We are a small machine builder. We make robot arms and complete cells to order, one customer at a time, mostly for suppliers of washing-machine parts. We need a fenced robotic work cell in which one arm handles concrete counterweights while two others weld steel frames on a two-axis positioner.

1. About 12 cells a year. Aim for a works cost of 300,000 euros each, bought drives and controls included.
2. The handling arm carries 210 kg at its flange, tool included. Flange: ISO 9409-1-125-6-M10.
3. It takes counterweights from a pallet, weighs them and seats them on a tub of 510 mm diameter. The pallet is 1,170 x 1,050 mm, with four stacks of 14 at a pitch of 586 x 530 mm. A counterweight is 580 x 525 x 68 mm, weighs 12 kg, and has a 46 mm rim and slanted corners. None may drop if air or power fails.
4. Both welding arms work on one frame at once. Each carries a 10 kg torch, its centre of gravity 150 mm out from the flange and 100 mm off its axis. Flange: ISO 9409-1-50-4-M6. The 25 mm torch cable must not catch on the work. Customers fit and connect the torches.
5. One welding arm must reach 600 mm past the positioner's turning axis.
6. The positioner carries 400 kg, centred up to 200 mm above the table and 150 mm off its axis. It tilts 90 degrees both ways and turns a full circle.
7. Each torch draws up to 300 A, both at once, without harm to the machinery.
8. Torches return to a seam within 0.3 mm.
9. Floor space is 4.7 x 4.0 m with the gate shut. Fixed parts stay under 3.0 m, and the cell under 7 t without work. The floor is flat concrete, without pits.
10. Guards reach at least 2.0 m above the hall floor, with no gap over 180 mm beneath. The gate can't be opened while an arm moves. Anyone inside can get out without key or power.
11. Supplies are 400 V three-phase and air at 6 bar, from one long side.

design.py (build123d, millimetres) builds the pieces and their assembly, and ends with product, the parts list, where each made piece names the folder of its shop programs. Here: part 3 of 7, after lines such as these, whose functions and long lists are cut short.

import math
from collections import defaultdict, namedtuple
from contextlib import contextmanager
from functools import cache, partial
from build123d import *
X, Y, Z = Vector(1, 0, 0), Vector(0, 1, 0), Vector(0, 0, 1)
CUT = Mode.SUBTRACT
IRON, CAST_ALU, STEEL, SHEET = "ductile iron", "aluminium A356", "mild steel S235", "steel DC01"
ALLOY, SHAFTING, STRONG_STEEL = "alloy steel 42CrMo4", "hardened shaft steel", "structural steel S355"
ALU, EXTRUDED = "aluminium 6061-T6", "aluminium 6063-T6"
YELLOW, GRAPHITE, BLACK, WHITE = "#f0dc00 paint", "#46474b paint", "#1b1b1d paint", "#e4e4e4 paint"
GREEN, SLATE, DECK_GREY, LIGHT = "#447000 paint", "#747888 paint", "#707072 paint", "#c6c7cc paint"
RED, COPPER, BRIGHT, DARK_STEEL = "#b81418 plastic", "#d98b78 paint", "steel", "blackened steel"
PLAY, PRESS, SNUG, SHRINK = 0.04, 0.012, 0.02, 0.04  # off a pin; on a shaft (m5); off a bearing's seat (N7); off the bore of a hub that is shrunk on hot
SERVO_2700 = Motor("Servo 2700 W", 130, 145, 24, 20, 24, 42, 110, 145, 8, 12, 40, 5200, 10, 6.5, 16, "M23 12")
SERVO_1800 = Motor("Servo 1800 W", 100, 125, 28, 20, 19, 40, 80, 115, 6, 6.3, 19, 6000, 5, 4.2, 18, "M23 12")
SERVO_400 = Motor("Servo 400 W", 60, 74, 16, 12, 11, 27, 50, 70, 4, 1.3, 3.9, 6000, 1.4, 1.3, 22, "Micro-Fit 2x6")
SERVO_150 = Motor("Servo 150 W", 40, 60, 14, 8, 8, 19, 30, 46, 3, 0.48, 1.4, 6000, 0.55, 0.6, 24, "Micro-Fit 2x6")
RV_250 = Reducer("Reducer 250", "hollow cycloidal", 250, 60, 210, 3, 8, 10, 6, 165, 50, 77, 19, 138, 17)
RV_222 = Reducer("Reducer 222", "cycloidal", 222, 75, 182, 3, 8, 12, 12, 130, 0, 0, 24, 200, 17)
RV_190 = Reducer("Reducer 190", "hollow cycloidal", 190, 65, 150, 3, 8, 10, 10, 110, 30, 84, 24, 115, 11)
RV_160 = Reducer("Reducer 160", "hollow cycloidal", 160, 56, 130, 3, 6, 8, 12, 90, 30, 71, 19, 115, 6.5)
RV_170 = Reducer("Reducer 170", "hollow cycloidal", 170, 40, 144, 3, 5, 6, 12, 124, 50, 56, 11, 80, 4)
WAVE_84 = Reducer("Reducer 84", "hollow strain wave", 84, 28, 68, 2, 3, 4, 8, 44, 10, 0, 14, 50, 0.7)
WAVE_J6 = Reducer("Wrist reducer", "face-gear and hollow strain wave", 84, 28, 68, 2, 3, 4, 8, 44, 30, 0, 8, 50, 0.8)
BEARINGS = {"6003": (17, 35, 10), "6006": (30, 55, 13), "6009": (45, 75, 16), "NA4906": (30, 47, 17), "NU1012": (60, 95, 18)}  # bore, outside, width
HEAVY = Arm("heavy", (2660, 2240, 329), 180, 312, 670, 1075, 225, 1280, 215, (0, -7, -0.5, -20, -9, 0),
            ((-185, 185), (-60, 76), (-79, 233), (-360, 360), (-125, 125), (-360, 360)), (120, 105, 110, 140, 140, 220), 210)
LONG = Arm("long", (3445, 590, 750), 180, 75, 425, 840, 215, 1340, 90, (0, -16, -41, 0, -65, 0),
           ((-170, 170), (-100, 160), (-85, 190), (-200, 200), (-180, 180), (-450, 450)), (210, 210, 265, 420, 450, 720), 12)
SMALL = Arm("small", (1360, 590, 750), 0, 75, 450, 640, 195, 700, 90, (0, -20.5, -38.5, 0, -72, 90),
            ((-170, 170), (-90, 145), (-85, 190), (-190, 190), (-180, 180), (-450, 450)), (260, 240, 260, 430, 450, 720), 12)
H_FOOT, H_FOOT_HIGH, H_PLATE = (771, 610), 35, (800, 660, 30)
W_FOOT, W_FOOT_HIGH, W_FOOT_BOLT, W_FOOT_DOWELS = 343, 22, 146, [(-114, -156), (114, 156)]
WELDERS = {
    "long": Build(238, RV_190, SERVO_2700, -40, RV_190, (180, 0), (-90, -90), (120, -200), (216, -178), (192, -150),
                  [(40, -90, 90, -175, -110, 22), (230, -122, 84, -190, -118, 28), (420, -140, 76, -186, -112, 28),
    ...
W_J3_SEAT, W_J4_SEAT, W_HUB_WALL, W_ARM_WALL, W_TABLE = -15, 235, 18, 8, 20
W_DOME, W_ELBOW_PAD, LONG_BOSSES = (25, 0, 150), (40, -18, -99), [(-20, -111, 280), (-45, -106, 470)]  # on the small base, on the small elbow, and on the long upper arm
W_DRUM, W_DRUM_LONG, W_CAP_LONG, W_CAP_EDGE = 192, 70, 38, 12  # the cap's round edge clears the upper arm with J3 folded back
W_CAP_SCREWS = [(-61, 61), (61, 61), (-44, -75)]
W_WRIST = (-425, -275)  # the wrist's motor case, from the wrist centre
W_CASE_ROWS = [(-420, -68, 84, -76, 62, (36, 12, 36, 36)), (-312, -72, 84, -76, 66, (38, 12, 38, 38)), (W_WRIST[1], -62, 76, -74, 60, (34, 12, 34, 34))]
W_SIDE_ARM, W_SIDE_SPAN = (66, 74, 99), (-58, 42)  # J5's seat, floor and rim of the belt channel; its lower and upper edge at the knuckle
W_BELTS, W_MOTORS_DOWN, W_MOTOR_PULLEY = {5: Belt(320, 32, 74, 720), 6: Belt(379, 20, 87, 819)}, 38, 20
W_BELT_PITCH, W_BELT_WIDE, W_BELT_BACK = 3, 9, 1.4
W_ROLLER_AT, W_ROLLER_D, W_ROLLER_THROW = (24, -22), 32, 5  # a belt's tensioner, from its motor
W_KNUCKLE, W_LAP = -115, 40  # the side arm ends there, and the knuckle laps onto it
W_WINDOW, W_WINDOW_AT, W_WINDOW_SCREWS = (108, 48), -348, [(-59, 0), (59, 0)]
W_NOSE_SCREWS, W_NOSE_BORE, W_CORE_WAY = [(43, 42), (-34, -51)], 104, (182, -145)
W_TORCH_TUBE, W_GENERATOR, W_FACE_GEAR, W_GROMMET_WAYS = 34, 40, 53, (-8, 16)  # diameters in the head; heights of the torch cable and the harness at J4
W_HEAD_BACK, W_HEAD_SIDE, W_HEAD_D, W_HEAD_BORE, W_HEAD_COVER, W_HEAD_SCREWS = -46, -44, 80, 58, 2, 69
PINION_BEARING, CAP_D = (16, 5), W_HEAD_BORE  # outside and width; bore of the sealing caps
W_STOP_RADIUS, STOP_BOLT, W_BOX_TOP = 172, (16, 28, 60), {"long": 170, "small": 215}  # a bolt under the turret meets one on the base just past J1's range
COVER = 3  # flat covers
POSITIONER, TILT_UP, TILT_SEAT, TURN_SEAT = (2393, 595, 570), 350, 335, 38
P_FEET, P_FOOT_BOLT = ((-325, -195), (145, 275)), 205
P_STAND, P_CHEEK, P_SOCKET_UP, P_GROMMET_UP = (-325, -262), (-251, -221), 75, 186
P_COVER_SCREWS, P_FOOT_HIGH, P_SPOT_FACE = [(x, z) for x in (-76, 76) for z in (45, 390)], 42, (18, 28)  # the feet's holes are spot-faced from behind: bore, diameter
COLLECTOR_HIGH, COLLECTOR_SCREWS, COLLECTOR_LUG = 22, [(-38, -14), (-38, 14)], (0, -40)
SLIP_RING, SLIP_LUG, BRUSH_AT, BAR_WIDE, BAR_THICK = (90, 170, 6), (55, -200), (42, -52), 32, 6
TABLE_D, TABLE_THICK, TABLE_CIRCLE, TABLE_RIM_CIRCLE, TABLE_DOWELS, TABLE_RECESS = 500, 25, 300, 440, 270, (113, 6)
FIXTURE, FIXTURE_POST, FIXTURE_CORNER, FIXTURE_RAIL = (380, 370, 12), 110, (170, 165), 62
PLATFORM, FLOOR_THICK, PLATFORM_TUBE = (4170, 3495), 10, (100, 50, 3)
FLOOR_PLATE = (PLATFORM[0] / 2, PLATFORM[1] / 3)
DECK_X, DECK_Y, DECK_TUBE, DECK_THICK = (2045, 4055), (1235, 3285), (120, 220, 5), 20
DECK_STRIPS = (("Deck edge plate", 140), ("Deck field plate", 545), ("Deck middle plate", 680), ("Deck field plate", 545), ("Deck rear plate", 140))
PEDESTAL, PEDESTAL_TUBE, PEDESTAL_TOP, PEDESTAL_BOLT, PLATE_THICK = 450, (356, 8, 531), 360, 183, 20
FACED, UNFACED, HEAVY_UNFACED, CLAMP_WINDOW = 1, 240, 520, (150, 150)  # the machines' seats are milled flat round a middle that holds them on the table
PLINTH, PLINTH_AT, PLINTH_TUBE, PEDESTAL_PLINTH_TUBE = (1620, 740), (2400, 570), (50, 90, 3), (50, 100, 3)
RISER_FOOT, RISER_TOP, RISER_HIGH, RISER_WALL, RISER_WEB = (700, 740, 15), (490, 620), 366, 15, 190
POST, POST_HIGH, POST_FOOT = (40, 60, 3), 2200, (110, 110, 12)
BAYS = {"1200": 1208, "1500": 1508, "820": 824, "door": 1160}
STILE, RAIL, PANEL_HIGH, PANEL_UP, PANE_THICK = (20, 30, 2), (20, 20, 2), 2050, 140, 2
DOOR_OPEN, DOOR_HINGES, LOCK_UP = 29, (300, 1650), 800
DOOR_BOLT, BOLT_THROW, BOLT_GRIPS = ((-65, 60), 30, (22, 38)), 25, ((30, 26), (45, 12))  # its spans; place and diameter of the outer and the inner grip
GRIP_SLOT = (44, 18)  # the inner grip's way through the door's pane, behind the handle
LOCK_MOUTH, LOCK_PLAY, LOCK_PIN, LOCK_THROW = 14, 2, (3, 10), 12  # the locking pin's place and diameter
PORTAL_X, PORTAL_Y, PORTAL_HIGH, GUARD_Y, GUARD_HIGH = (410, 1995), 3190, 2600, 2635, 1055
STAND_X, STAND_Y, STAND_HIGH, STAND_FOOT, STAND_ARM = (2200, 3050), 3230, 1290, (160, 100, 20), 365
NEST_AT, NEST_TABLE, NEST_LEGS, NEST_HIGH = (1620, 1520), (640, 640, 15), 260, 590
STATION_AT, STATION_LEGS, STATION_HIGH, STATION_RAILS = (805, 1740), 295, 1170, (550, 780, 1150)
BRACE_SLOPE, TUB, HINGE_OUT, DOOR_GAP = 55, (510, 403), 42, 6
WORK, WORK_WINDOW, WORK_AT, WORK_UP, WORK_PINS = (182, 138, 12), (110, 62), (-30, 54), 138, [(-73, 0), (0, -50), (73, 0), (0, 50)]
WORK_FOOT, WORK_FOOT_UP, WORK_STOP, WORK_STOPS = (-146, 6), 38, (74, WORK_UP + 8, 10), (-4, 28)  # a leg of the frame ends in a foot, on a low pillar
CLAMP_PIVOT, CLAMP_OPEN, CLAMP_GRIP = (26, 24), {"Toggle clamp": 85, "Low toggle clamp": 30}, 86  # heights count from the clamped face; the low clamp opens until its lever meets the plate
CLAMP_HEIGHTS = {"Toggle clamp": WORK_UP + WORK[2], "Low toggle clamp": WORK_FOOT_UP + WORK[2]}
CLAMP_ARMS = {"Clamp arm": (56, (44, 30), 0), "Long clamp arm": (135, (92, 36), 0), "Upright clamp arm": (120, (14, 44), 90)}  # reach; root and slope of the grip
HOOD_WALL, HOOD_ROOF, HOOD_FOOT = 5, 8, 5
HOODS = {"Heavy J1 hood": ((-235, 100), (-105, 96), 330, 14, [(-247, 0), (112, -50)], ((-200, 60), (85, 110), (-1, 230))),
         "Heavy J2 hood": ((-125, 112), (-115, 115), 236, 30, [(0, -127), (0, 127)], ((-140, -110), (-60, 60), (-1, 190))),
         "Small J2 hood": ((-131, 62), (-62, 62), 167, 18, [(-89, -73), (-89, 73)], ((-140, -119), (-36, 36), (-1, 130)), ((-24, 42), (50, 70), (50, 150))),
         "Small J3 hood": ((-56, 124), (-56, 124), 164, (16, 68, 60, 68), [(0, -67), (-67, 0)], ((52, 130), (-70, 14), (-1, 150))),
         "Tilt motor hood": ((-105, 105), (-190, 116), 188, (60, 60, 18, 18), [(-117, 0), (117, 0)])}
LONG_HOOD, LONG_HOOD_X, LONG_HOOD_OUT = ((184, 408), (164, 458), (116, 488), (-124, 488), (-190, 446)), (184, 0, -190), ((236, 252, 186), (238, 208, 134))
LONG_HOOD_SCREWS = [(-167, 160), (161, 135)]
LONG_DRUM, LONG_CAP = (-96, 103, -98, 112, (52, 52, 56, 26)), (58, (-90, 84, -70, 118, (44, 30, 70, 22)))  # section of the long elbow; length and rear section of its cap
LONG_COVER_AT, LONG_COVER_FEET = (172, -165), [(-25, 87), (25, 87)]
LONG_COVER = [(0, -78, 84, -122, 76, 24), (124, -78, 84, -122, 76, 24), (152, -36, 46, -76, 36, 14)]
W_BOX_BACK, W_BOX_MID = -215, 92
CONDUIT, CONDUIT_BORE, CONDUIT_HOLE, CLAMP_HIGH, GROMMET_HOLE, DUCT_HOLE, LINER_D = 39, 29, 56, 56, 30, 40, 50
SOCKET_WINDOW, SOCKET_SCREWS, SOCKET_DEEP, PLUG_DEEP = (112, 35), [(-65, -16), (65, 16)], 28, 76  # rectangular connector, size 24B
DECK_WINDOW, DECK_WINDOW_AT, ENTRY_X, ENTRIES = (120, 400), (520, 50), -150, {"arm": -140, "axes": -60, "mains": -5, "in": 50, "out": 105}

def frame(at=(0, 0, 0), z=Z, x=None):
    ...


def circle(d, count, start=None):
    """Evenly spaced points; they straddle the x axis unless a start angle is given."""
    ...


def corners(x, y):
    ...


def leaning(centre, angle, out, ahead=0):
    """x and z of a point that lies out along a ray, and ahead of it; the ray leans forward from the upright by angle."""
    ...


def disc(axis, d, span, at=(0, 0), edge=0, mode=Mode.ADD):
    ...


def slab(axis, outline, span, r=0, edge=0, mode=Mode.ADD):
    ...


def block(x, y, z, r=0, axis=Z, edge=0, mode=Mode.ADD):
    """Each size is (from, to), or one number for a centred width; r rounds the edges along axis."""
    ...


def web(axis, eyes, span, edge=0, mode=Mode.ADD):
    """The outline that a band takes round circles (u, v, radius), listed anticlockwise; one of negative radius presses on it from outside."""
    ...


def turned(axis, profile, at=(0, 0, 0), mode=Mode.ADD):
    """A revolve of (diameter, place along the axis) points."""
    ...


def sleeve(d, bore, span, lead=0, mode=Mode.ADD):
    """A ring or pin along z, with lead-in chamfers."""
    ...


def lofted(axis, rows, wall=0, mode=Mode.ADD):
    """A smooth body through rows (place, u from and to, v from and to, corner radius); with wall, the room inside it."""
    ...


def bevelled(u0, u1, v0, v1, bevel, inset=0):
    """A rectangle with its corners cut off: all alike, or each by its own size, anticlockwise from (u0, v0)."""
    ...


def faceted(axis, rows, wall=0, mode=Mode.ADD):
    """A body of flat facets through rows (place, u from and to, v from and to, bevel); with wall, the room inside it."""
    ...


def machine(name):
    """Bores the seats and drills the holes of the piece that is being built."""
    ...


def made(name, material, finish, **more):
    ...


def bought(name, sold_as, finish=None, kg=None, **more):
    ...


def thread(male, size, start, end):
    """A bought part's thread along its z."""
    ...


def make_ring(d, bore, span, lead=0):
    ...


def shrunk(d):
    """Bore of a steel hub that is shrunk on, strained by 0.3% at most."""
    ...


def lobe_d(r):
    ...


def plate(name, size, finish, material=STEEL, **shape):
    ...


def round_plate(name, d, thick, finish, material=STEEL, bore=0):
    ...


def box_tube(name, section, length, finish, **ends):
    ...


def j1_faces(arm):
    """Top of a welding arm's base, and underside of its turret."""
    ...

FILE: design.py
@made("Long base", IRON, GRAPHITE)
def make_long_base():
    top = j1_faces(LONG)[0]
    with BuildPart() as part:
        block(W_FOOT, W_FOOT, (0, W_FOOT_HIGH), r=24)
        turned(Z, [(0, 10), (326, 10), (316, 110), (284, top - 14), (270, top), (0, top)])
        block((W_BOX_BACK, -100), 200, (10, W_BOX_TOP["long"]), r=16, axis=X)  # connector box
        for x in (-60, 0, 60):  # ribs
            slab(X, [(-168, 12), (168, 12), (140, 130), (-140, 130)], (x - 7, x + 7))
        turned(Z, [(0, 0), (272, 0), (240, top - 31), (224, top - 23), (0, top - 23)], mode=CUT)
        block((W_BOX_BACK, -90), 150, (35, 148), r=10, axis=X, mode=CUT)
        disc(Z, RV_250.hollow + 20, (0, top), mode=CUT)
        machine("Long base")
    return part.part


@made("Small base", IRON, GRAPHITE)
def make_small_base():
    top = j1_faces(SMALL)[0]
    rows = [(10, -162, 150, -150, 150, 88), (90, -162, 150, -150, 150, 88), (170, -160, 148, -148, 148, 88), (top, -134, 134, -134, 134, 120)]
    with BuildPart() as part:
        block(W_FOOT, W_FOOT, (0, W_FOOT_HIGH), r=24)
        lofted(Z, rows)
        turned(Y, [(0, -100), (200, -100), (196, -152), (160, -180), (104, -192), (100, -202), (60, -210), (0, -212)], at=W_DOME)
        for angle in (30, 90, 150):  # ribs over the dome
            out = X.rotate(Axis.Y, angle)
            with BuildSketch(Plane(W_DOME, x_dir=out, z_dir=out.cross(Y))):
                Polygon((-96, -152), (-96, -160), (-81, -184), (-50, -196), (50, -196), (81, -184), (96, -160), (96, -152), align=None)
            extrude(amount=4, both=True)
        block((W_BOX_BACK, -100), 200, (10, W_BOX_TOP["small"]), r=16, axis=X)  # connector box
        lofted(Z, [(0, -148, 136, -136, 136, 74), (80, -148, 136, -136, 136, 74), (160, -147, 136, -135, 135, 74), (top - SERVO_1800.wall, -126, 126, -131, 126, 78)], mode=CUT)
        turned(Y, [(0, -100), (166, -100), (166, -148), (140, -168), (80, -182), (0, -196)], at=W_DOME, mode=CUT)
        block((W_BOX_BACK, -100), 150, (35, 148), r=10, axis=X, mode=CUT)
        block((W_BOX_BACK + 14, -100), 170, (35, 193), r=10, axis=X, mode=CUT)
        disc(Z, RV_250.hollow, (0, top), mode=CUT)
        machine("Small base")
    return part.part

def hood_plan(z, outs, back, inset=0):
    """The long arm's turret hood from above: square to the shoulder, and bowed outside."""
    bow = [(x - inset * side, out - inset) for x, out, side in zip(LONG_HOOD_X, outs, (1, 0, -1))]
    with BuildSketch(Plane.XY.offset(z), mode=Mode.PRIVATE) as plan:
        with BuildLine():
            ThreePointArc(*bow)
            Polyline(bow[2], (bow[2][0], back), (bow[0][0], back), bow[0])
        make_face()
    return plan.sketch.face()


def lobe_way(reducer, centre, angle, span, wall=0):
    """The gap in a collar that the reducer's lobe lies in."""
    half = lobe_d(reducer) / 2 + 4 + wall
    slab(Y, [leaning(centre, angle, out, side * half) for side in (1, -1) for out in (reducer.offset - 20, reducer.offset + half + 14)[::side]], span, mode=CUT)


def make_welder_turret(arm):
    build, under = WELDERS[arm.name], j1_faces(arm)[1]
    table, wall = under + W_TABLE, (build.j2_seat, build.j2_seat + build.motor.wall)
    shoulder = [(105, table, 12), (arm.out, arm.up, build.low_hub[0] / 2 + 4)]
    with BuildPart() as part:
        disc(Z, 264, (under, table))
        if arm is LONG:
            slab(Z, [(-190, 20), (-110, -50), (10, -98), (184, -98), (184, 130), (-190, 130)], (under, table), r=30)
            extrude(hood_plan(under, LONG_HOOD_OUT[0], 60), amount=W_TABLE)
            web(Y, [(14, table, 12), (166, table, 12), shoulder[1]], wall)
            slab(X, [(-94, table - 4), (wall[0] + 2, table - 4), (wall[0] + 2, table + 112), (wall[0] - 22, table + 112), (wall[0] - 26, table + 86), (-94, table + 20)], (150, 168))  # buttresses of the shoulder wall
            slab(X, [(-94, table - 4), (wall[0] + 2, table - 4), (wall[0] + 2, table + 74), (wall[0] - 26, table + 74), (-94, table + 20)], (24, 40))
            for angle in range(-48, 50, 24):  # ribs round the collar
                disc(Y, 16, (wall[0] - 25, wall[1] - 3), at=leaning((arm.out, arm.up), angle, build.low_hub[0] / 2 + 1))
            block((-60, -20), (wall[1] - 13, wall[1]), (table + 40, 560), mode=CUT)  # the J1 motor is lifted past it
            disc(Y, build.j2.d + 8, (-100, wall[0]), at=(arm.out, arm.up), mode=CUT)
        else:
            web(Z, [(60, 0, 68), (W_STOP_RADIUS, 0, 22)], (under, table))  # ear of the stop bolt
            web(Y, [(-80, table, 12), *shoulder, (-80, arm.up + 70, 14)], wall)
            slab(X, [(-86, table - 4), (wall[0] + 2, table - 4), (wall[0] + 2, table + 120), (-86, table + 6)], (-82, -70))  # rib
        turned(Y, [(build.j2.d + 6, wall[0] + 1), (build.low_hub[0] + 6, wall[0] + 1), (build.low_hub[0] + 4, wall[0] - 28), (build.j2.d + 8, wall[0] - 28)], at=(arm.out, 0, arm.up))
        lobe_way(build.j2, (arm.out, arm.up), build.beside[0], (wall[0] - 40, wall[0]))
        turned(Y, [(0, wall[0]), (GROMMET_HOLE + 8, wall[0]), (GROMMET_HOLE, wall[0] + 6), (GROMMET_HOLE, wall[1]), (0, wall[1])], at=(arm.out, 0, arm.up), mode=CUT)
        disc(Z, RV_250.hollow, (under, table), mode=CUT)
        slab(X, [(0, table - 14), (18, table - 14), (52, table), (0, table)], (-15, 15), mode=CUT)  # cable way
        machine(f"{arm.name.title()} turret")
    return part.part


def hood_body(inset):
    table, (front, crown, ridge, rear, back) = j1_faces(LONG)[1] + W_TABLE, [(x - math.copysign(inset, x), z - inset) for x, z in LONG_HOOD]
    waist = [(low + high) / 2 + 6 for low, high in zip(*LONG_HOOD_OUT)]
    with BuildPart(mode=Mode.PRIVATE) as body:
        loft([hood_plan(z, outs, -12 - inset, inset) for z, outs in ((table, LONG_HOOD_OUT[0]), ((table + ridge[1]) / 2, waist), (ridge[1], LONG_HOOD_OUT[1]))])
        with BuildSketch(Plane.XZ):
            with BuildLine():
                ThreePointArc((front[0] + 1, front[1] - 6), crown, (ridge[0] - 4, ridge[1] + 1))
                Polyline((ridge[0] - 4, ridge[1] + 1), (front[0] + 1, ridge[1] + 1), (front[0] + 1, front[1] - 6))
            make_face()
            Polygon((rear[0] + 2, rear[1] + 1), (back[0] - 2, rear[1] + 1), (back[0] - 2, back[1] - 1), align=None)
        extrude(amount=300, both=True, mode=CUT)
    return body.part


@made("Long turret hood", CAST_ALU, YELLOW)
def make_long_turret_hood():
    table, outside, room = j1_faces(LONG)[1] + W_TABLE, hood_body(0), hood_body(HOOD_WALL + 1)
    with BuildPart() as part:
        add(outside)
        add(room, mode=CUT)
        for at in LONG_HOOD_SCREWS:
            block((at[0] - 20, at[0] + 20), (at[1] - 12, at[1] + 12), (table, table + 10), r=4)
        slab(Z, [(-210, -30), (60, -30), (-20, 78), (-210, 104)], (table - 1, 600), r=12, mode=CUT)  # it leaves the J1 motor free
        machine("Long turret hood")
    return part.part


def hub_pocket(reducer):
    return reducer.out_circle + 30


def make_welder_upper_arm(arm):
    build = WELDERS[arm.name]
    hubs = [(build.j2, build.j2_seat, build.low_hub, 0), (build.j3, W_J3_SEAT, build.top_hub, arm.upper)]
    with BuildPart() as part:
        lofted(Z, build.rows)
        if arm is LONG:
            for x, face, z in LONG_BOSSES:
                disc(Y, 32, (face - 20, face), at=(x, z), edge=3)
        lofted(Z, build.rows, W_ARM_WALL, mode=CUT)
        for reducer, seat, (d, outer), z in hubs:
            carrier = seat - reducer.high
            disc(Y, d, (outer, carrier + reducer.step), at=(0, z), edge=5)
            disc(Y, hub_pocket(reducer), (outer - 30, carrier - W_HUB_WALL), at=(0, z), edge=3, mode=CUT)
            disc(Y, hub_pocket(reducer) + 30, (outer - 30, outer), at=(0, z), mode=CUT)
            block((-44, 24), (outer + 11, outer + 48), (z - d / 2 - 6, z - 20) if z else (20, d / 2 + 6), r=8, mode=CUT)  # cable way
            mouth = carrier - W_HUB_WALL
            turned(Y, [(0, seat), (reducer.hollow, seat), (reducer.hollow, mouth + 10), (reducer.hollow + 14, mouth), (0, mouth)], at=(0, 0, z), mode=CUT)
        machine(f"{arm.name.title()} upper arm")
    return part.part


W_DRUM_EYES = [(0, 0, W_DRUM / 2), (88, -30, 14), (88, 30, 14)]
W_DRUM_BACK, W_DRUM_NOTCH = W_J4_SEAT - W_DRUM_LONG, ((16, 70), (-110, -44))
W_DRUM_BORE, W_ELBOW_BOX, W_ELBOW_WALL = 144, -72, 10  # the box between drum and J3: its outer face and its walls


def make_welder_elbow_housing(arm):
    build = WELDERS[arm.name]
    back, wall, j3 = W_DRUM_BACK, (W_J3_SEAT, W_J3_SEAT + build.motor.wall), (0, -arm.rise)
    outline = [(*j3, build.top_hub[0] / 2 + 14), (W_J4_SEAT - 24, -245 if arm is LONG else -165, 20), (W_J4_SEAT - 18, -114, 14), (back - 30, -114, 14)]
    motor = leaning(j3, build.beside[1], build.j3.offset)
    with BuildPart(mode=Mode.PRIVATE) as room:
        web(Y, [(x, z, r - W_ELBOW_WALL) for x, z, r in outline], (W_ELBOW_BOX + W_ELBOW_WALL, wall[0]))
        disc(Y, build.j3.d + 8 + 2 * W_ELBOW_WALL, (W_ELBOW_BOX, wall[0]), at=j3, mode=CUT)
        lobe_way(build.j3, j3, build.beside[1], (W_ELBOW_BOX, wall[0]), W_ELBOW_WALL)
        block((-120, outline[0][2] - 4), 200, (-340, -90), mode=CUT)
    with BuildPart() as part:
        if arm is LONG:
            faceted(X, [(back, *LONG_DRUM), (W_J4_SEAT - 26, *LONG_DRUM), (W_J4_SEAT, -92, 102, -94, 92, 50)])
        else:
            web(X, W_DRUM_EYES, (back, W_J4_SEAT))
        web(Y, outline, (W_ELBOW_BOX, wall[1]))
        slab(X, [(W_ELBOW_BOX, -112), (wall[1], -112), (wall[1], -101), (40, -101), (72, -58), (W_ELBOW_BOX, -58)], (back, W_J4_SEAT - 4))  # saddle
        slab(Y, [(back - 62, -114), (back + 4, -114), (back + 4, -78), (back, -78)], (W_ELBOW_BOX, wall[1]))
        block((back - 70, back), 220, (-100, 0), mode=CUT)
        add(room.part, mode=CUT)
        disc(Y, build.j3.d + 8, (W_ELBOW_BOX, wall[0]), at=j3, mode=CUT)
        slab(Z, [(-120, wall[0] - 14), (0, wall[0] - 14), (build.top_hub[0] / 2 + 14, W_ELBOW_BOX), (-120, W_ELBOW_BOX)], (-340, -90), mode=CUT)  # the collar falls away, clear of the upper arm's hub
        if arm is LONG:
            top = motor[1] + 79
            block(144, wall, (j3[1], top), r=12, axis=Y)  # seat of the J3 motor, and a ribbed guard over it
            block(120, (wall[0] + 2, 70), (top - 9, top - 3), r=4)
            for x in range(-45, 46, 30):
                block((x - 4, x + 4), (wall[0] + 4, 66), (top - 4, top), r=3)
            block((back + 6, back + 40), (-66, -10), (LONG_DRUM[3] - 2, LONG_DRUM[3] + 6), r=6)  # seat of a wire feeder
        else:
            x, y, top = W_ELBOW_PAD
            block((x - 35, x + 35), (y - 20, y + 20), (top - 11, top), r=5)
            span, down, _, bevels, *_ = HOODS["Small J3 hood"]
            slab(Y, [(x, j3[1] - z) for x, z in bevelled(*span, *down, bevels)][::-1], wall, r=10)  # seat of the J3 motor and its hood
        lobe_way(build.j3, j3, build.beside[1], (W_ELBOW_BOX, wall[0]))
        web(X, [(0, 0, W_DRUM_BORE / 2), *[(y, z, r - 7) for y, z, r in W_DRUM_EYES[1:]]], (back, W_J4_SEAT - SERVO_400.wall), mode=CUT)
        disc(Y, 40, wall, at=W_CORE_WAY, mode=CUT)
        disc(X, RV_170.hollow, (back, W_J4_SEAT), mode=CUT)
        block((back, back + 14), *W_DRUM_NOTCH, mode=CUT)
        disc(Y, GROMMET_HOLE, wall, at=j3, mode=CUT)
        machine(f"{arm.name.title()} elbow housing")
    return part.part


@made("J4 motor cap", "PA12", "black plastic")
def make_j4_motor_cap():
    with BuildPart() as part:
        web(Z, W_DRUM_EYES, (-W_CAP_LONG, 0))
        fillet(part.faces().sort_by(Axis.Z)[0].edges(), W_CAP_EDGE)
        web(Z, [(y, z, r - 3) for y, z, r in W_DRUM_EYES], (3 - W_CAP_LONG, 10), edge=W_CAP_EDGE - 3, mode=CUT)
        for at in W_CAP_SCREWS:
            disc(Z, 15, (-W_CAP_LONG, 0), at=at)
        disc(Z, RV_170.hollow, (-W_CAP_LONG, 0), mode=CUT)
        block(*W_DRUM_NOTCH, (-28, 0), mode=CUT)
        machine("J4 motor cap")
    return part.part


@made("Long elbow cap", "PA12", "#f0dc00 plastic")
def make_long_elbow_cap():
    long, rear = LONG_CAP
    rows = [(-long, *rear), (-36, *LONG_DRUM), (0, *LONG_DRUM)]
    with BuildPart() as part:
        faceted(Z, rows)
        faceted(Z, [(3 - long, *rear), (-34, *LONG_DRUM), rows[2]], 3, mode=CUT)
        for at in W_CAP_SCREWS:
            disc(Z, 15, (-long, 0), at=at)
        faceted(Z, rows, mode=Mode.INTERSECT)
        disc(Z, RV_170.hollow, (-long, 0), mode=CUT)
        block(*W_DRUM_NOTCH, (-28, 0), mode=CUT)
        machine("Long elbow cap")
    return part.part


@made("Long cable cover", "PA12", "black plastic")
def make_long_cable_cover():
    foot, (eaves, *middle), (roof, *top) = LONG_COVER
    with BuildPart() as part:
        faceted(Z, LONG_COVER)
        for u, v in LONG_COVER_FEET:
            block((u - 14, u + 14), (v - 14, v + 14), (0, HOOD_FOOT), r=6)
        faceted(Z, [foot, (eaves - 2, *middle), (roof - 4, *top)], 4, mode=CUT)
        block((-90, 90), (-130, -60), (-1, 104), mode=CUT)  # it laps over the elbow's drum
        block((-90, -50), (-70, 56), (-1, 124), mode=CUT)  # way of the cables
        machine("Long cable cover")
    return part.part


@made("Long forearm tube", CAST_ALU, YELLOW)
def make_long_forearm_tube():
    root, end, step = W_J4_SEAT + RV_170.high - LONG.fore, W_WRIST[0], RV_170.step
    band = root + 198
    with BuildPart() as part:
        turned(X, [(70, root - step), (160, root - step), (160, root + 12), (108, root + 12), (108, root + 60), (116, root + 80), (116, band - 18), (124, band - 15), (124, band + 15),
                   (116, band + 18), (116, end - 36), (RV_170.carrier + 4, end - 22), (RV_170.carrier + 4, end), (70, end), (70, end - 20), (100, end - 40), (100, band + 16), (108, band + 12),
                   (108, band - 12), (100, band - 16), (100, root + 84), (92, root + 60), (92, root + 26), (70, root + 14)])
        machine("Long forearm tube")
    return part.part


W_WRIST_WINDOW = -78


def side_arm(axis, span, knuckle):
    """The outline of the wrist's side arm: the knuckle, or the stretch behind it. A cover, which lies along z, is seen from outside."""
    low, high = W_SIDE_SPAN
    eyes = [(0, 0, 50), (W_KNUCKLE + 2, high - 2, 2), (W_KNUCKLE + 2, low + 2, 2)] if knuckle else [(W_KNUCKLE - 3, low + 2, 2), (W_KNUCKLE - 3, high - 2, 2), (-390, 4, 22), (-396, -58, 16)]
    web(axis, eyes if axis == Y else [(x, -z, r) for x, z, r in eyes[::-1]], span)


def belt_line(number):
    """On the floor of a belt's channel: z along J5, and the motor toward -x."""
    belt = W_BELTS[number]
    return frame((0, belt.floor, 0), Y) * Rot(0, 0, -math.degrees(math.asin(W_MOTORS_DOWN / belt.centres)))


def by_motor(number, ahead=0, aside=0):
    """x and z of a point beside a wrist motor's axis."""
    at = (belt_line(number) * Pos(ahead - W_BELTS[number].centres, aside)).position
    return at.X, at.Z


def belt_channels():
    for number, belt in W_BELTS.items():
        web(Y, [(0, 0, pulley_radius(belt.teeth) + 6), (*by_motor(number), 17)], (belt.floor, W_SIDE_ARM[2]), mode=CUT)


@made("Welder wrist body", CAST_ALU, YELLOW)
def make_welder_wrist_body():
    (back, nose), (seat, _, rim), (long, high) = W_WRIST, W_SIDE_ARM, W_WINDOW
    window = (W_WINDOW_AT - long / 2, W_WINDOW_AT + long / 2), (-W_MOTORS_DOWN - high / 2, high / 2 - W_MOTORS_DOWN)
    with BuildPart() as part:
        faceted(X, W_CASE_ROWS)
        turned(X, [(0, back - RV_170.step), (158, back - RV_170.step), (158, back + 6), (148, back + 12), (0, back + 12)])
        side_arm(Y, (seat, rim), False)
        block((window[0][0] - 10, window[0][1] + 10), (W_WRIST_WINDOW, -20), (window[1][0] - 8, window[1][1] + 8), r=10, axis=Y)
        lofted(X, [(nose - 8, 54, 72, -56, 28, 6), (nose + 50, 58, 72, -52, 28, 5), (nose + 108, 63, 72, -46, 28, 4)])  # haunch of the side arm
        slab(X, bevelled(-60, seat, -68, 54, (32, 2, 24, 30)), (back + 12, nose - 12), mode=CUT)
        disc(X, W_NOSE_BORE, (nose - 13, nose), mode=CUT)
        block(window[0], (W_WRIST_WINDOW, -20), window[1], r=4, axis=Y, mode=CUT)
        disc(Y, 60, (seat - 4, W_BELTS[6].floor - SERVO_150.wall), at=by_motor(6), mode=CUT)
        belt_channels()
        for number, belt in W_BELTS.items():
            disc(Y, W_ROLLER_D + 2 * W_ROLLER_THROW + 4, (belt.floor, rim), at=by_motor(number, W_ROLLER_AT[0] + W_ROLLER_THROW, W_ROLLER_AT[1]), mode=CUT)
        disc(X, RV_170.hollow, (back - 5, back + 13), mode=CUT)
        machine("Welder wrist body")
    return part.part


@made("Wrist knuckle", CAST_ALU, BLACK)
def make_wrist_knuckle():
    seat, _, rim = W_SIDE_ARM
    with BuildPart() as part:
        side_arm(Y, (seat, rim), True)
        slab(Z, [(W_KNUCKLE - W_LAP, seat - 12), (W_KNUCKLE + 5, seat - 12), (W_KNUCKLE + 40, seat), (W_KNUCKLE - W_LAP, seat)], (W_SIDE_SPAN[0] + 3, W_SIDE_SPAN[1] - 3))
        belt_channels()
        machine("Wrist knuckle")
    return part.part


def make_belt_cover(name, knuckle):
    with BuildPart() as part:
        side_arm(Z, (0, COVER), knuckle)
        machine(name)
    return part.part


made("Belt cover", "aluminium 5052-H32", YELLOW)(partial(make_belt_cover, "Belt cover", False))
made("Knuckle cover", "aluminium 5052-H32", BLACK)(partial(make_belt_cover, "Knuckle cover", True))
W_J6_SEAT = SMALL.hand - WAVE_J6.high
W_HEAD_FACE = W_SIDE_ARM[0] - WAVE_84.high + WAVE_84.step
W_PINION = W_TORCH_TUBE / 2  # the J6 pinion stands on J5's axis, just clear of the cable tube
W_PINION_JOURNAL = W_SIDE_ARM[2] - 0.75  # its outer bearing begins just clear of the pulley
W_PINION_END = W_PINION_JOURNAL + PINION_BEARING[1] + 0.25


@made("Welder wrist head", CAST_ALU, BLACK)
def make_welder_wrist_head():
    d = W_HEAD_D
    with BuildPart() as part:
        turned(X, [(0, W_HEAD_BACK), (d - 2, W_HEAD_BACK), (d - 2, W_J6_SEAT - 18), (92, W_J6_SEAT - 12), (92, W_J6_SEAT), (0, W_J6_SEAT)])
        disc(Y, d + 2, (W_HEAD_SIDE, W_HEAD_FACE))
        disc(X, W_HEAD_BORE + 2, (W_HEAD_BACK, W_J6_SEAT), mode=CUT)
        disc(Y, CAP_D - 4, (W_HEAD_SIDE, W_HEAD_FACE - WAVE_84.step - 7), mode=CUT)
        machine("Welder wrist head")
    return part.part


@made("Wrist nose plate", "aluminium 5052-H32", YELLOW)
def make_wrist_nose_plate():
    """The torch cable leaves the forearm through it."""
    with BuildPart() as part:
        slab(Z, bevelled(-60, 52, -72, 58, (33, 6, 8, 33)), (0, COVER), r=4)
        disc(Z, W_TORCH_TUBE + 6, (0, COVER), mode=CUT)
        machine("Wrist nose plate")
    return part.part


@bought("Wrist grommet", f"split two-way grommet for a hole of {RV_170.hollow}: torch cable of {WAVE_J6.hollow} and harness of 10", "black rubber", material="rubber NBR")
def make_wrist_grommet():
    d = RV_170.hollow
    with BuildPart() as part:
        turned(Z, [(0, -6), (d + 0.1, -6), (d + 0.1, 0), (d + 6, 0), (d + 5, 3), (0, 3)])
        for bore, up in zip((WAVE_J6.hollow, 10), W_GROMMET_WAYS):
            disc(Z, bore, (-6, 3), at=(0, up), mode=CUT)
    return part.part


def pulley_radius(teeth):
    return teeth * W_BELT_PITCH / math.tau


def make_pulley(teeth, bore):
    with BuildPart() as part:
        sleeve(2 * pulley_radius(teeth), shrunk(bore), (0, W_BELT_WIDE + 1), lead=0.3)  # drawn at its pitch line, without teeth and flanges
    return part.part


@bought("Belt tensioner", f"ball-bearing tension roller {W_ROLLER_D} on an eccentric hub", BRIGHT, 0.04)
def make_belt_tensioner():
    with BuildPart() as part:
        turned(Z, [(0, 0), (20, 0), (20, 1), (W_ROLLER_D, 1), (W_ROLLER_D, W_BELT_WIDE + 2), (0, W_BELT_WIDE + 2)])
        machine("Belt tensioner")
    return part.part


@made("Pinion shaft", ALLOY, BRIGHT)
def make_pinion_shaft():
    with BuildPart() as part:
        sleeve(WAVE_J6.bore, 0, (W_PINION + 1.5, W_PINION_END), lead=0.3)
        machine("Pinion shaft")
    return part.part


def make_wrist_belt(belt):
    roller = W_ROLLER_AT[0] - belt.centres, W_ROLLER_AT[1]
    with BuildPart() as part:
        for thick, mode in ((W_BELT_BACK, Mode.ADD), (0, CUT)):
            small, large = (pulley_radius(teeth) + thick for teeth in (W_MOTOR_PULLEY, belt.teeth))
            web(Z, [(0, 0, large), (-belt.centres, 0, small), (*roller, thick - W_BELT_BACK - W_ROLLER_D / 2)], (0, W_BELT_WIDE), mode=mode)
    return part.part


for arm in (LONG, SMALL):
    title, build = arm.name.title(), WELDERS[arm.name]
    made(f"{title} turret", IRON, YELLOW)(partial(make_welder_turret, arm))
    made(f"{title} upper arm", IRON, YELLOW)(partial(make_welder_upper_arm, arm))
    made(f"{title} elbow housing", CAST_ALU, YELLOW)(partial(make_welder_elbow_housing, arm))
for r in (RV_190, RV_160):
    round_plate(f"Hub cover {r.d}", hub_pocket(r) + 26, COVER, YELLOW)
for teeth, bore in ((W_MOTOR_PULLEY, SERVO_150.shaft), (W_BELTS[5].teeth, WAVE_84.bore)):
    bought(f"Pulley {teeth}", f"toothed pulley 3GT, {teeth} teeth, bore {bore}", BRIGHT, material="steel C45")(partial(make_pulley, teeth, bore))
for number, belt in W_BELTS.items():
    bought(f"J{number} belt", f"toothed belt 3GT, {W_BELT_WIDE} wide, {belt.long} long", "black rubber", 0.015, material="rubber CR")(partial(make_wrist_belt, belt))
made("Pulley shaft", ALLOY, BRIGHT)(partial(make_ring, WAVE_84.bore, 10.3, (-19, 11), 0.3))  # hollow: the J6 pinion's shaft runs through it
bought("Pinion bearing", "ball bearing 688-2Z, 8 x 16 x 5", "chrome")(partial(make_ring, PINION_BEARING[0] + 0.02, WAVE_J6.bore + PLAY, (0, PINION_BEARING[1])))  # drawn as one ring
plate("Wrist window cover", (W_WINDOW[0] + 20, W_WINDOW[1] + 16, COVER), YELLOW, "aluminium 5052-H32", r=10)
plate("Connector plate", (190, 145, 5), GRAPHITE, r=12, window=SOCKET_WINDOW)
round_plate("Wrist head cover", W_HEAD_D - 2, W_HEAD_COVER, BLACK, "aluminium 5052-H32", bore=W_TORCH_TUBE + 1)


# ================================================================ positioner
def positioner_foot(y):
    slab(Z, bevelled(-235, 235, *y, 10), (0, P_FOOT_HIGH))
    for side in (-1, 1):  # two ribs and a raised pad
        for at in (y[0] + 8, y[1] - 26):
            slab(Y, [(side * 182, 30), (side * 108, 30), (side * 108, 100), (side * 122, 100), (side * 182, P_FOOT_HIGH + 8)][::side], (at, at + 18))
        block((side * 108, side * 168), (y[0] + 20, y[1] - 20), (30, P_FOOT_HIGH + 10))


@made("Positioner frame", IRON, YELLOW)
def make_positioner_frame():
    rear = (TILT_SEAT, TILT_SEAT + SERVO_2700.wall)
    with BuildPart() as part:
        block(250, (P_FEET[0][1] + 2, rear[1]), (0, 28))
        block(260, (P_FEET[0][1] + 40, P_FEET[1][0] - 10), (-20, 6), r=5, axis=X, mode=CUT)  # relief between the feet
        positioner_foot(P_FEET[1])
        slab(Y, [(-150, 2), (150, 2), (140, TILT_UP + 72), (84, TILT_UP + 130), (-84, TILT_UP + 130), (-140, TILT_UP + 72)], (268, rear[1]), r=6)
        for side in (-1, 1):  # rails of the bed, which rise into buttresses of the head
            slab(X, [(P_FEET[0][1] + 2, 8), (272, 8), (272, 236), (264, 236), (232, 96), (150, 56), (P_FEET[0][1] + 2, 56)], (side * 112, side * 136))
        block((-188, -136), (284, rear[1] - 4), (150, 290), r=8, axis=X, edge=4)  # lifting lug
        block((-190, -160), (298, rear[1] - 18), (166, 274), r=6, axis=X, mode=CUT)
        disc(Y, RV_222.d + 12, (260, TILT_SEAT), at=(0, TILT_UP), mode=CUT)
        block(230, (260, TILT_SEAT), (40, 205), r=20, axis=Y, mode=CUT)
        block(SOCKET_WINDOW[0], rear, (P_SOCKET_UP - 18, P_SOCKET_UP + 18), r=8, axis=Y, mode=CUT)
        disc(Y, GROMMET_HOLE, rear, at=(0, P_GROMMET_UP), mode=CUT)
        machine("Positioner frame")
    return part.part


@made("Positioner stand", IRON, YELLOW)
def make_positioner_stand():
    with BuildPart() as part:
        positioner_foot(P_FEET[0])
        slab(Y, [(-128, 2), (128, 2), (116, TILT_UP + 36), (56, TILT_UP + 102), (-56, TILT_UP + 102), (-116, TILT_UP + 36)], (P_STAND[0] + 22, P_STAND[1]), r=6)
        block(184, (P_STAND[0], P_STAND[0] + 24), (2, 428), r=6, axis=Y)  # the cable way stands out as a box, between two ribs
        for side in (-1, 1):
            slab(X, [(P_STAND[0] + 2, 30), (P_STAND[0] + 24, 30), (P_STAND[0] + 24, TILT_UP + 30), (P_STAND[0] + 14, TILT_UP + 20)], (side * 102, side * 114))
        block(124, (P_STAND[0], P_STAND[1] - 24), (36, 415), r=24, axis=Y, mode=CUT)  # cable way
        block(60, P_STAND, (36, 110), r=20, axis=Y, mode=CUT)
        disc(Y, 80, P_STAND, at=(0, TILT_UP), mode=CUT)
        machine("Positioner stand")
    return part.part


P_CRADLE_BACK, P_CRADLE_WALL, P_CHEEK_TOP = TILT_SEAT - RV_222.high + RV_222.step, 22, 98


@made("Positioner cradle", IRON, YELLOW)
def make_positioner_cradle():
    keel = [(P_CHEEK[0] + 4, -92, 92, -130, -44, 24), (-120, -160, 160, -180, -44, (50, 50, 36, 36)), (120, -160, 160, -180, -64, (50, 50, 36, 36)), (P_CRADLE_BACK - 6, -88, 88, -150, -88, 16)]
    drum = (-160, 160, -160, 160, 92)
    with BuildPart() as part:
        faceted(Y, keel)
        faceted(Y, [(keel[0][0] + 30, *keel[0][1:]), *keel[1:3], (keel[3][0] - 30, *keel[3][1:])], P_CRADLE_WALL, mode=CUT)
        faceted(Z, [(-128, *drum), (TURN_SEAT - 12, *drum)])
        faceted(Z, [(-132, *drum), (TURN_SEAT - 44, *drum)], P_CRADLE_WALL, mode=CUT)
        disc(Z, 312, (TURN_SEAT - 24, TURN_SEAT))
        for cheek in (P_CHEEK, (P_CRADLE_BACK - 23, P_CRADLE_BACK)):
            slab(Y, bevelled(-98, 98, -122, P_CHEEK_TOP, (20, 20, 54, 54)), cheek, r=6)
        block(200, TABLE_D + 6, (92, 100), mode=CUT)  # clear of the table
        disc(Z, 274, (-200, TURN_SEAT - SERVO_1800.wall), mode=CUT)
        disc(Z, RV_250.hollow, (0, TURN_SEAT), mode=CUT)
        block((-35, 66), (-170, -110), (-84, 12), r=16, axis=Y, mode=CUT)  # way of the cables and the return bar
        machine("Positioner cradle")
    return part.part


@made("Trunnion", ALLOY, BRIGHT)
def make_trunnion():
    with BuildPart() as part:
        sleeve(BEARINGS["NU1012"][0] + 2 * PRESS, GROMMET_HOLE, (0, P_CHEEK[1] - P_STAND[1] + 24), lead=1)
    return part.part


# The welding current goes from the table through a rotary collector, a copper bar and a slip ring to the stud for the work leads.
# All of these are insulated from cradle and stand, so none of it passes a bearing or an earth wire.
P_UNDER, P_RECESS = TURN_SEAT - SERVO_1800.wall, TURN_SEAT + RV_250.high - RV_250.step + TABLE_THICK - TABLE_RECESS[1]
BAR_TOP = P_UNDER - COLLECTOR_HIGH
COLLECTOR_UNIT, SLIP_UNIT = "rotary welding-current collector 800 A, with sprung brushes in an insulated housing", "flat slip ring 800 A on an insulating back, with sprung brush in an insulated holder"


@bought("Collector spindle", COLLECTOR_UNIT, "brass", 0.9)
def make_collector_spindle():
    with BuildPart() as part:
        turned(Z, [(0, BAR_TOP + 3), (28, BAR_TOP + 3), (30, BAR_TOP + 4), (30, P_RECESS), (90, P_RECESS), (90, P_RECESS + 5), (0, P_RECESS + 5)])
        machine("Collector spindle")
    return part.part


@bought("Collector housing", COLLECTOR_UNIT, "black plastic", 0.4)
def make_collector_housing():
    with BuildPart() as part:
        block(48, (-56, 24), (BAR_TOP, P_UNDER), r=10)
        block((-48, 0), 48, (P_UNDER - 6, P_UNDER), r=6)
        disc(Z, 30.1, (BAR_TOP + 2, P_UNDER), mode=CUT)
        machine("Collector housing")
    return part.part


@bought("Slip ring", SLIP_UNIT, "brass", 0.9)
def make_slip_ring():
    (bore, d, thick), face, (x, y) = SLIP_RING, P_CHEEK[0], SLIP_LUG
    with BuildPart() as part:
        turned(Y, [(bore - 24, face), (d, face), (d, face - thick), (bore, face - thick), (bore, face - 2), (bore - 24, face - 2)])
        disc(Y, 24, (face - 1, y + 14), at=(x, BAR_TOP + 5))  # its lug passes the cheek
        block((x - 13, x + 13), (P_CHEEK[1], y + 15), (BAR_TOP - 10, BAR_TOP), mode=CUT)
        machine("Slip ring")
    return part.part


@bought("Brush holder", SLIP_UNIT, "black plastic", 0.12)
def make_brush_holder():
    with BuildPart() as part:
        sleeve(24, 0, (P_STAND[1] - 24 - P_CHEEK[0] + SLIP_RING[2], 10))
        block(24, (-46, 0), (0, 5), r=4)
        sleeve(12, 0, (9, 32), lead=0.6)  # the work leads' stud, with its nut
        slab(Z, circle(21, 6), (10, 20))
        machine("Brush holder")
    return part.part


@made("Return bar", "copper", "copper")
def make_return_bar():
    with BuildPart() as part:
        web(Z, [(*COLLECTOR_LUG, BAR_WIDE / 2), (*SLIP_LUG, BAR_WIDE / 2)], (0, BAR_THICK))
        machine("Return bar")
    return part.part


round_plate("Positioner table", TABLE_D, TABLE_THICK, LIGHT, bore=RV_250.hollow)
plate("Stand cover", (176, 405, COVER), YELLOW, r=6)
plate("Fixture base", (FIXTURE[0], FIXTURE_RAIL, FIXTURE[2]), GRAPHITE, r=4)
plate("Fixture plate", FIXTURE, COPPER, r=6)
box_tube("Fixture post", (35, 35, 3), FIXTURE_POST, GRAPHITE)


def make_work_pillar(name, high):
    with BuildPart() as part:
        turned(Z, [(0, 0), (25, 0), (26, 0.5), (26, high), (9.9, high), (9.9, high + 8), (6, high + 11), (0, high + 11)])
        machine(name)
    return part.part


for name, high in (("Work pillar", WORK_UP), ("Locating pin", WORK_FOOT_UP)):
    made(name, "steel C45", DARK_STEEL)(partial(make_work_pillar, name, high))


@made("Work stop", STEEL, COPPER)
def make_work_stop():
    """It leads the frame down onto the pillars' pins."""
    foot, high, thick = WORK_STOP
    with BuildPart() as part:
        slab(Z, [(0, 0), (0, high - 6), (-6, high), (-22, high), (-foot, 24), (-foot, 0)], (0, thick))
    return part.part


@bought("Workpiece", "steel frame to be welded", "#1f7a2c paint", 1.8, prop=True)
def make_workpiece():
    long, wide, thick = WORK
    x, y, low = WORK_FOOT[0] - WORK_AT[0], WORK_FOOT[1] - WORK_AT[1], WORK_FOOT_UP - WORK_UP
    with BuildPart() as part:
        block(long, wide, (0, thick), r=6)
        block(*WORK_WINDOW, (0, thick), r=6, mode=CUT)
        for u, v in corners(long / 2 - 6, -y):  # legs
            block((u - 4, u + 4), (v - 14, v + 14), (low, 0))
        block((x - 16, 10 - long / 2), (y - 14, y + 14), (low, low + thick))
        with Locations(*[(*at, thick) for at in (*WORK_PINS, (x, y))]):
            Hole(5)
    return part.part


CLAMP_UNIT = "toggle clamp 2500 N on a column, locked past centre"


def make_toggle_clamp(name, top):
    with BuildPart() as part:
        block(44, 70, (0, 8), r=5)
        block(32, 30, (6, top - 10), r=4)
        block(40, 44, (top - 22, top - 12), r=3)
        for cheek in ((-14, -9.1), (9.1, 14)):
            web(Y, [(-8, top - 12, 6), (8, top - 12, 6), (CLAMP_PIVOT[0], top + CLAMP_PIVOT[1], 11), (-6, top + 14, 7)], cheek)
        disc(Y, 8, (-16, 16), at=(CLAMP_PIVOT[0], top + CLAMP_PIVOT[1]))
        machine(name)
    return part.part

def make_clamp_arm(reach, root, slope):
    """Arm and lever swing as one, without the toggle's link"""
    x, z = root
    with BuildPart() as part:
        slab(Y, [(36, 15), (36, 38), (0, 42), (-20, 30), (-reach - 12, 28), (-reach - 12, 14), (-18, 12)], (-9, 9), r=3)
        if slope:
            block((x - 7, x + 7), 16, (30, z))
        else:
            slab(Y, [(32, 20), (x, z - 7), (x, z + 7), (32, 37)], (-8, 8))
        turned(Z, [(0, 0), (16, 0), (16, 7), (8, 9), (8, 27), (15, 27), (15, 35), (8, 35), (8, 44), (0, 44)], at=(-reach, 0, 0))  # spindle, with its pad and lock nut
        disc(Y, 8.1, (-9, 9), at=CLAMP_PIVOT, mode=CUT)
    return part.part


for name, top in CLAMP_HEIGHTS.items():
    bought(name, CLAMP_UNIT, GRAPHITE, 0.3 + top / 300)(partial(make_toggle_clamp, name, top))
for name, sizes in CLAMP_ARMS.items():
    bought(name, CLAMP_UNIT, GRAPHITE, 0.3)(partial(make_clamp_arm, *sizes))


@bought("Clamp grip", CLAMP_UNIT, "#1fa434 plastic", 0.05)
def make_clamp_grip():
    with BuildPart() as part:
        block((0, CLAMP_GRIP), 24, 18, r=7, axis=X, edge=3)
    return part.part


# ================================================================ platform, deck, pedestals, riser
PLATFORM_BEAMS = (PLATFORM_TUBE[0] / 2, FLOOR_PLATE[1], 2 * FLOOR_PLATE[1], PLATFORM[1] - PLATFORM_TUBE[0] / 2)
DECK_BEAMS = (DECK_Y[0] + DECK_TUBE[0] / 2, sum(DECK_Y) / 2 - 310, sum(DECK_Y) / 2 + 310, DECK_Y[1] - DECK_TUBE[0] / 2)
# Bearers take the pedestals, the riser and the heavy arm straight to the ground
FRONT_BEARERS = [x + side * out for x, out in ((SMALL.foot[0], PEDESTAL_BOLT), (POSITIONER[0], RISER_WEB), (LONG.foot[0], PEDESTAL_BOLT)) for side in (-1, 1)]
HEAVY_BEARERS = [HEAVY.foot[0] + x for x in (-290, 0, 290)]
FLOOR_NAMES = {(i, j): f"Floor plate {row} {side}" for j, row in enumerate(("front", "middle", "rear")) for i, side in enumerate(("left", "right"))}
for title, section, beams, long, finish in (("Platform", PLATFORM_TUBE, PLATFORM_BEAMS, PLATFORM[0], SLATE), ("Deck", DECK_TUBE, DECK_BEAMS, DECK_X[1] - DECK_X[0], GRAPHITE)):
    box_tube(f"{title} beam", section, long, finish)
    box_tube(f"{title} outer tie", section, beams[1] - beams[0] - section[0], finish)
    box_tube(f"{title} middle tie", section, beams[2] - beams[1] - section[0], finish)
for name in FLOOR_NAMES.values():
    plate(name, (*FLOOR_PLATE, FLOOR_THICK), GREEN)
for name, wide in DECK_STRIPS:
    plate(name, (DECK_X[1] - DECK_X[0], wide, DECK_THICK), DECK_GREY, window=DECK_WINDOW if wide > DECK_WINDOW[1] else None, at=DECK_WINDOW_AT)  # cable window
bought("Duct liner", "PVC conduit 50, deburred", "grey plastic", material="PVC")(partial(make_ring, LINER_D - 0.2, LINER_D - 6, (-DECK_TUBE[0] / 2 - 2, DECK_TUBE[0] / 2 + 2), 1))
plate("Heavy base plate", H_PLATE, DECK_GREY, r=10, window=(340, 340))
box_tube("Pedestal plinth tube", PEDESTAL_PLINTH_TUBE, PEDESTAL - PEDESTAL_PLINTH_TUBE[0], LIGHT, mitred=True)
plate("Pedestal plinth plate", (PEDESTAL, PEDESTAL, PLATE_THICK), LIGHT, r=6)
plate("Pedestal foot", (PEDESTAL, PEDESTAL, PLATE_THICK), "#b4b8d0 paint", r=25, window=(60, 60))
plate("Pedestal top", (PEDESTAL_TOP, PEDESTAL_TOP, PLATE_THICK), "#b4b8d0 paint", r=15, window=CLAMP_WINDOW)
made("Pedestal column", STEEL, SLATE)(partial(make_ring, PEDESTAL_TUBE[0], PEDESTAL_TUBE[0] - 2 * PEDESTAL_TUBE[1], (0, PEDESTAL_TUBE[2])))
box_tube("Plinth beam", PLINTH_TUBE, PLINTH[0], LIGHT)
box_tube("Plinth tie", PLINTH_TUBE, PLINTH[1] - 2 * PLINTH_TUBE[0], LIGHT)
plate("Plinth cap", (*[side - 2 * PLINTH_TUBE[2] - 0.1 for side in PLINTH_TUBE[:2]], COVER), LIGHT, r=PLINTH_TUBE[2])
plate("Plinth plate", (*PLINTH, PLATE_THICK), LIGHT, r=6)
plate("Riser foot", RISER_FOOT, "#b0acaa paint", r=50)
plate("Plinth tag plate", (150, 56, COVER), LIGHT, r=6)
plate("Riser top", (*RISER_TOP, PLATE_THICK), "#b0acaa paint", r=10, window=CLAMP_WINDOW)
plate("Riser web", (RISER_TOP[0] - 20 - 2 * RISER_WALL, RISER_HIGH, RISER_WALL), DECK_GREY)


@made("Riser side", STEEL, DECK_GREY)
def make_riser_side():
    foot, top = RISER_FOOT[1] / 2 - 5, RISER_TOP[1] / 2 - 10
    with BuildPart() as part:
        slab(Z, [(-foot, 0), (foot, 0), (top, RISER_HIGH), (-top, RISER_HIGH)], (0, RISER_WALL))
    return part.part


# ================================================================ fence
box_tube("Fence post", POST, POST_HIGH - POST_FOOT[2] - 4, SLATE)
box_tube("Panel stile", STILE, PANEL_HIGH, SLATE)
box_tube("Door lintel", (30, 30, 2), BAYS["1200"], SLATE)
GRIP_SLOT_AT = ((BAYS["door"] - STILE[0] + BOLT_THROW) / 2 - BOLT_GRIPS[1][0], PANEL_HIGH / 2 - LOCK_UP)
for bay, wide in BAYS.items():
    box_tube(f"Panel rail {bay}", RAIL, wide - 2 * STILE[0], SLATE)
    plate(f"Pane {bay}", (wide - 8, PANEL_HIGH - 8, PANE_THICK), "clear", "PC", window=GRIP_SLOT if bay == "door" else None, at=GRIP_SLOT_AT)


@made("Post foot", STRONG_STEEL, LIGHT)
def make_post_foot():
    with BuildPart() as part:
        with BuildSketch() as cross:
            Rectangle(POST_FOOT[0], 52)
            Rectangle(52, POST_FOOT[1])
            fillet(cross.vertices(), 8)
        extrude(amount=POST_FOOT[2])
        machine("Post foot")
    return part.part


@bought("Post cap", "ribbed tube plug 60 x 40", "#dcdff0 plastic", 0.02, material="LDPE")
def make_post_cap():
    with BuildPart() as part:
        block(POST[0], POST[1], (0, 4), r=2 * POST[2])
        block(POST[0] - 2 * POST[2], POST[1] - 2 * POST[2], (-14, 0), r=POST[2])
    return part.part


@bought("Hinge pin leaf", "weld-on hinge 100 x 20", SLATE, 0.14, material=STEEL)
def make_hinge_pin_leaf():
    with BuildPart() as part:
        turned(Z, [(0, -50), (20, -50), (20, 0), (10, 0), (10, 50.2), (16, 50.2), (16, 54), (0, 54)])
        block((0, HINGE_OUT - POST[1] / 2), (4, 32), (-50, -2))
    return part.part


@bought("Hinge eye leaf", "weld-on hinge 100 x 20", SLATE, 0.12, material=STEEL)
def make_hinge_eye_leaf():
    with BuildPart() as part:
        sleeve(20, 0, (0, 50))
        block((0, HINGE_OUT - STILE[1] / 2), (-DOOR_GAP - STILE[0] + 2, -4), (2, 50))
        sleeve(10.1, 0, (0, 50), mode=CUT)
    return part.part


HANDLE_UNIT = "door bolt with coded tongue, and a grip on each side of the guard"
LOCK_UNIT = "guard-locking safety switch to ISO 14119, 24 V, 2500 N, locked by spring and freed by power, with two-channel lock monitoring and escape release"
BOLT_LEVEL, POST_PROUD = sum(DOOR_BOLT[2]) / 2, (POST[1] - STILE[1]) / 2


@bought("Door handle", HANDLE_UNIT, LIGHT, 0.7)
def make_door_handle():
    (tip, tail), wide, (low, high) = DOOR_BOLT
    with BuildPart() as part:
        block((-10, 10), 190, (0, 5), r=3)
        block((-10, 120), 120, (0, 45), r=8)
        block((tip, -5), 60, (POST_PROUD, 44), r=4)  # the nose stops on the post, 3 from the lock
        block((tip, tail), wide + 0.2, (low - 0.1, high + 0.1), mode=CUT)
        for (x, d), span in zip(BOLT_GRIPS, ((high, 45), (0, low))):
            web(Z, [(x - BOLT_THROW, 0, d / 2 + 0.1), (x, 0, d / 2 + 0.1)], span, mode=CUT)
        machine("Door handle")
    return part.part


@bought("Door bolt", HANDLE_UNIT, LIGHT, 0.6)
def make_door_bolt():
    (outer, stem), (inner, rod) = BOLT_GRIPS
    with BuildPart() as part:
        block(*DOOR_BOLT)
        chamfer(part.faces().sort_by(Axis.X)[0].edges(), 2)
        disc(Z, stem, (BOLT_LEVEL, 80), at=(outer, 0))
        block((15, 140), 24, (66, 84), r=8, edge=3)
        disc(Z, rod, (-90, BOLT_LEVEL), at=(inner, 0), edge=2)
        disc(Y, LOCK_PIN[1] + 1, (-DOOR_BOLT[1] / 2, 0), at=(DOOR_BOLT[0][0] + BOLT_THROW - 3 - LOCK_MOUTH + LOCK_PIN[0], BOLT_LEVEL), mode=CUT)
    return part.part


LOCK_LEVEL, LOCK_PIN_TIP = BOLT_LEVEL - POST_PROUD, -DOOR_BOLT[1] / 2 - LOCK_PLAY


@bought("Door lock", LOCK_UNIT, GRAPHITE, 0.6)
def make_door_lock():
    (_, wide, (low, high)), (x, d), tip = DOOR_BOLT, LOCK_PIN, LOCK_PIN_TIP
    with BuildPart() as part:
        block(28, 190, (0, 5), r=3)
        block((-24, LOCK_MOUTH), 130, (0, 44), r=5)
        slab(Y, [(-10, 44), (LOCK_MOUTH, 44), (-4, 68), (-10, 68)], (-30, 30))
        block((LOCK_MOUTH - BOLT_THROW, LOCK_MOUTH), wide + 2 * LOCK_PLAY, (low - POST_PROUD - LOCK_PLAY, high - POST_PROUD + LOCK_PLAY), mode=CUT)
        disc(Y, d + 0.1, (tip - 30, tip), at=(x, LOCK_LEVEL), mode=CUT)
        disc(Y, d + 4.2, (tip - 36, tip - 30 + LOCK_THROW), at=(x, LOCK_LEVEL), mode=CUT)
        machine("Door lock")
    return part.part


@bought("Lock pin", LOCK_UNIT, BRIGHT, 0.025)
def make_lock_pin():
    (x, d), tip = LOCK_PIN, LOCK_PIN_TIP
    with BuildPart() as part:
        turned(Y, [(0, tip), (d - 2, tip), (d, tip - 1), (d, tip - 30), (d + 4, tip - 30), (d + 4, tip - 36), (0, tip - 36)], at=(x, 0, LOCK_LEVEL))
    return part.part


@bought("Escape button", "escape release button with rod M8, for the guard lock", RED, 0.05, threads=[thread(True, 8, 0, -8)])
def make_escape_button():
    neck = POST[1] + 12
    with BuildPart() as part:
        turned(Z, [(0, -8), (8, -8), (8, neck), (36, neck), (36, neck + 9), (26, neck + 12), (0, neck + 12)])
    return part.part


# ================================================================ slotted profiles: portal, tool stand, tables
def profile_outline(wide, high):
    """A section on the 40 grid, with a T-slot 8 in each cell's outer side."""
    slot = [(-4, 0), (-4, 4), (-9, 4), (-9, 7), (-5, 12), (5, 12), (9, 7), (9, 4), (4, 4), (4, 0)]  # along the side, and into it
    points = []
    for (ux, uy), long, deep in (((1, 0), wide, high), ((0, 1), high, wide), ((-1, 0), wide, high), ((0, -1), high, wide)):
        side = [(2 - long / 2, 0), *[(cell + s, d) for cell in range(20 - long // 2, long // 2, 40) for s, d in slot], (long / 2 - 2, 0)]
        points += [(ux * s + uy * (deep / 2 - d), uy * s - ux * (deep / 2 - d)) for s, d in side]
    return points


def profile_voids(wide, high):
    if wide == 40:
        return []
    cross = [(-9, -25), (9, -25), (9, -13), (13, -9), (25, -9), (25, 9), (13, 9), (9, 13), (9, 25), (-9, 25), (-9, 13), (-13, 9), (-25, 9), (-25, -9), (-13, -9), (-9, -13)]
    lens = [(-9, -17), (9, -17), (13, -9), (25, -9), (25, 9), (13, 9), (9, 17), (-9, 17), (-13, 9), (-25, 9), (-25, -9), (-13, -9)]
    return [cross] if high == 80 else [[(x, y + at) for x, y in lens] for at in range(40 - high // 2, high // 2, 40)]


def make_profile(name, wide, high, length, mitre=0):
    with BuildPart() as part:
        with BuildSketch(Plane.XY.offset(-wide * 2 if mitre else 0)):
            Polygon(*profile_outline(wide, high), align=None)
            for void in profile_voids(wide, high):
                Polygon(*void, align=None, mode=CUT)
        extrude(amount=length + (4 * wide if mitre else 0))
        if mitre:
            square = Vector(-math.sin(math.radians(mitre)), 0, math.cos(math.radians(mitre)))
            split(bisect_by=Plane((0, 0, 0), z_dir=square))
            split(bisect_by=Plane((0, 0, length), z_dir=-square))
        machine(name)
    return part.part


GUARD_SPAN = PORTAL_Y - GUARD_Y - 80
PROFILES = {"Portal upright": (80, 80, PORTAL_HIGH), "Portal beam": (80, 200, PORTAL_X[1] - PORTAL_X[0] - 80), "Guard post": (80, 80, GUARD_HIGH),
            "Guard rail": (80, 80, GUARD_SPAN), "Guard brace": (80, 80, GUARD_SPAN / math.cos(math.radians(BRACE_SLOPE)), BRACE_SLOPE),
            "Stand upright": (80, 80, STAND_HIGH - STAND_FOOT[2]), "Stand beam": (80, 80, STAND_X[1] - STAND_X[0] - 80), "Stand arm": (80, 80, STAND_ARM),
            "Table leg": (80, 80, NEST_HIGH), "Station leg": (40, 40, STATION_HIGH), "Station rail": (40, 40, 2 * STATION_LEGS - 40)}
for name, sizes in PROFILES.items():
    made(name, EXTRUDED, "#55576a paint" if name == "Table leg" else BLACK)(partial(make_profile, name, *sizes))


def make_angle_bracket(name, foot):
    with BuildPart() as part:
        slab(Y, [(0, 0), (76, 0), (76, foot), (8, 76), (0, 76)], (-18, 18))
        block((8, 80), 26, (foot, 80), mode=CUT)
        machine(name)
    return part.part


GUSSET_FOOT = 11  # of those on the floor
for name, screws, foot in (("Angle bracket", "M6 and M8", GUSSET_FOOT), ("Beam bracket", "M6", 8)):
    bought(name, f"die-cast gusset 80 x 80 for slot 8, with holes for {screws}", LIGHT, 0.15, material="aluminium A380")(partial(make_angle_bracket, name, foot))


@bought("Hammer nut", "hammer nut M6 for slot 8", "zinc steel", threads=[thread(False, 6, -4, -10)])
def make_hammer_nut():
    with BuildPart() as part:
        turned(Z, [(6, -4), (17, -4), (17, -7), (12, -10), (6, -10)])
        block(7.8, 20, (-10, -4), mode=Mode.INTERSECT)
    return part.part
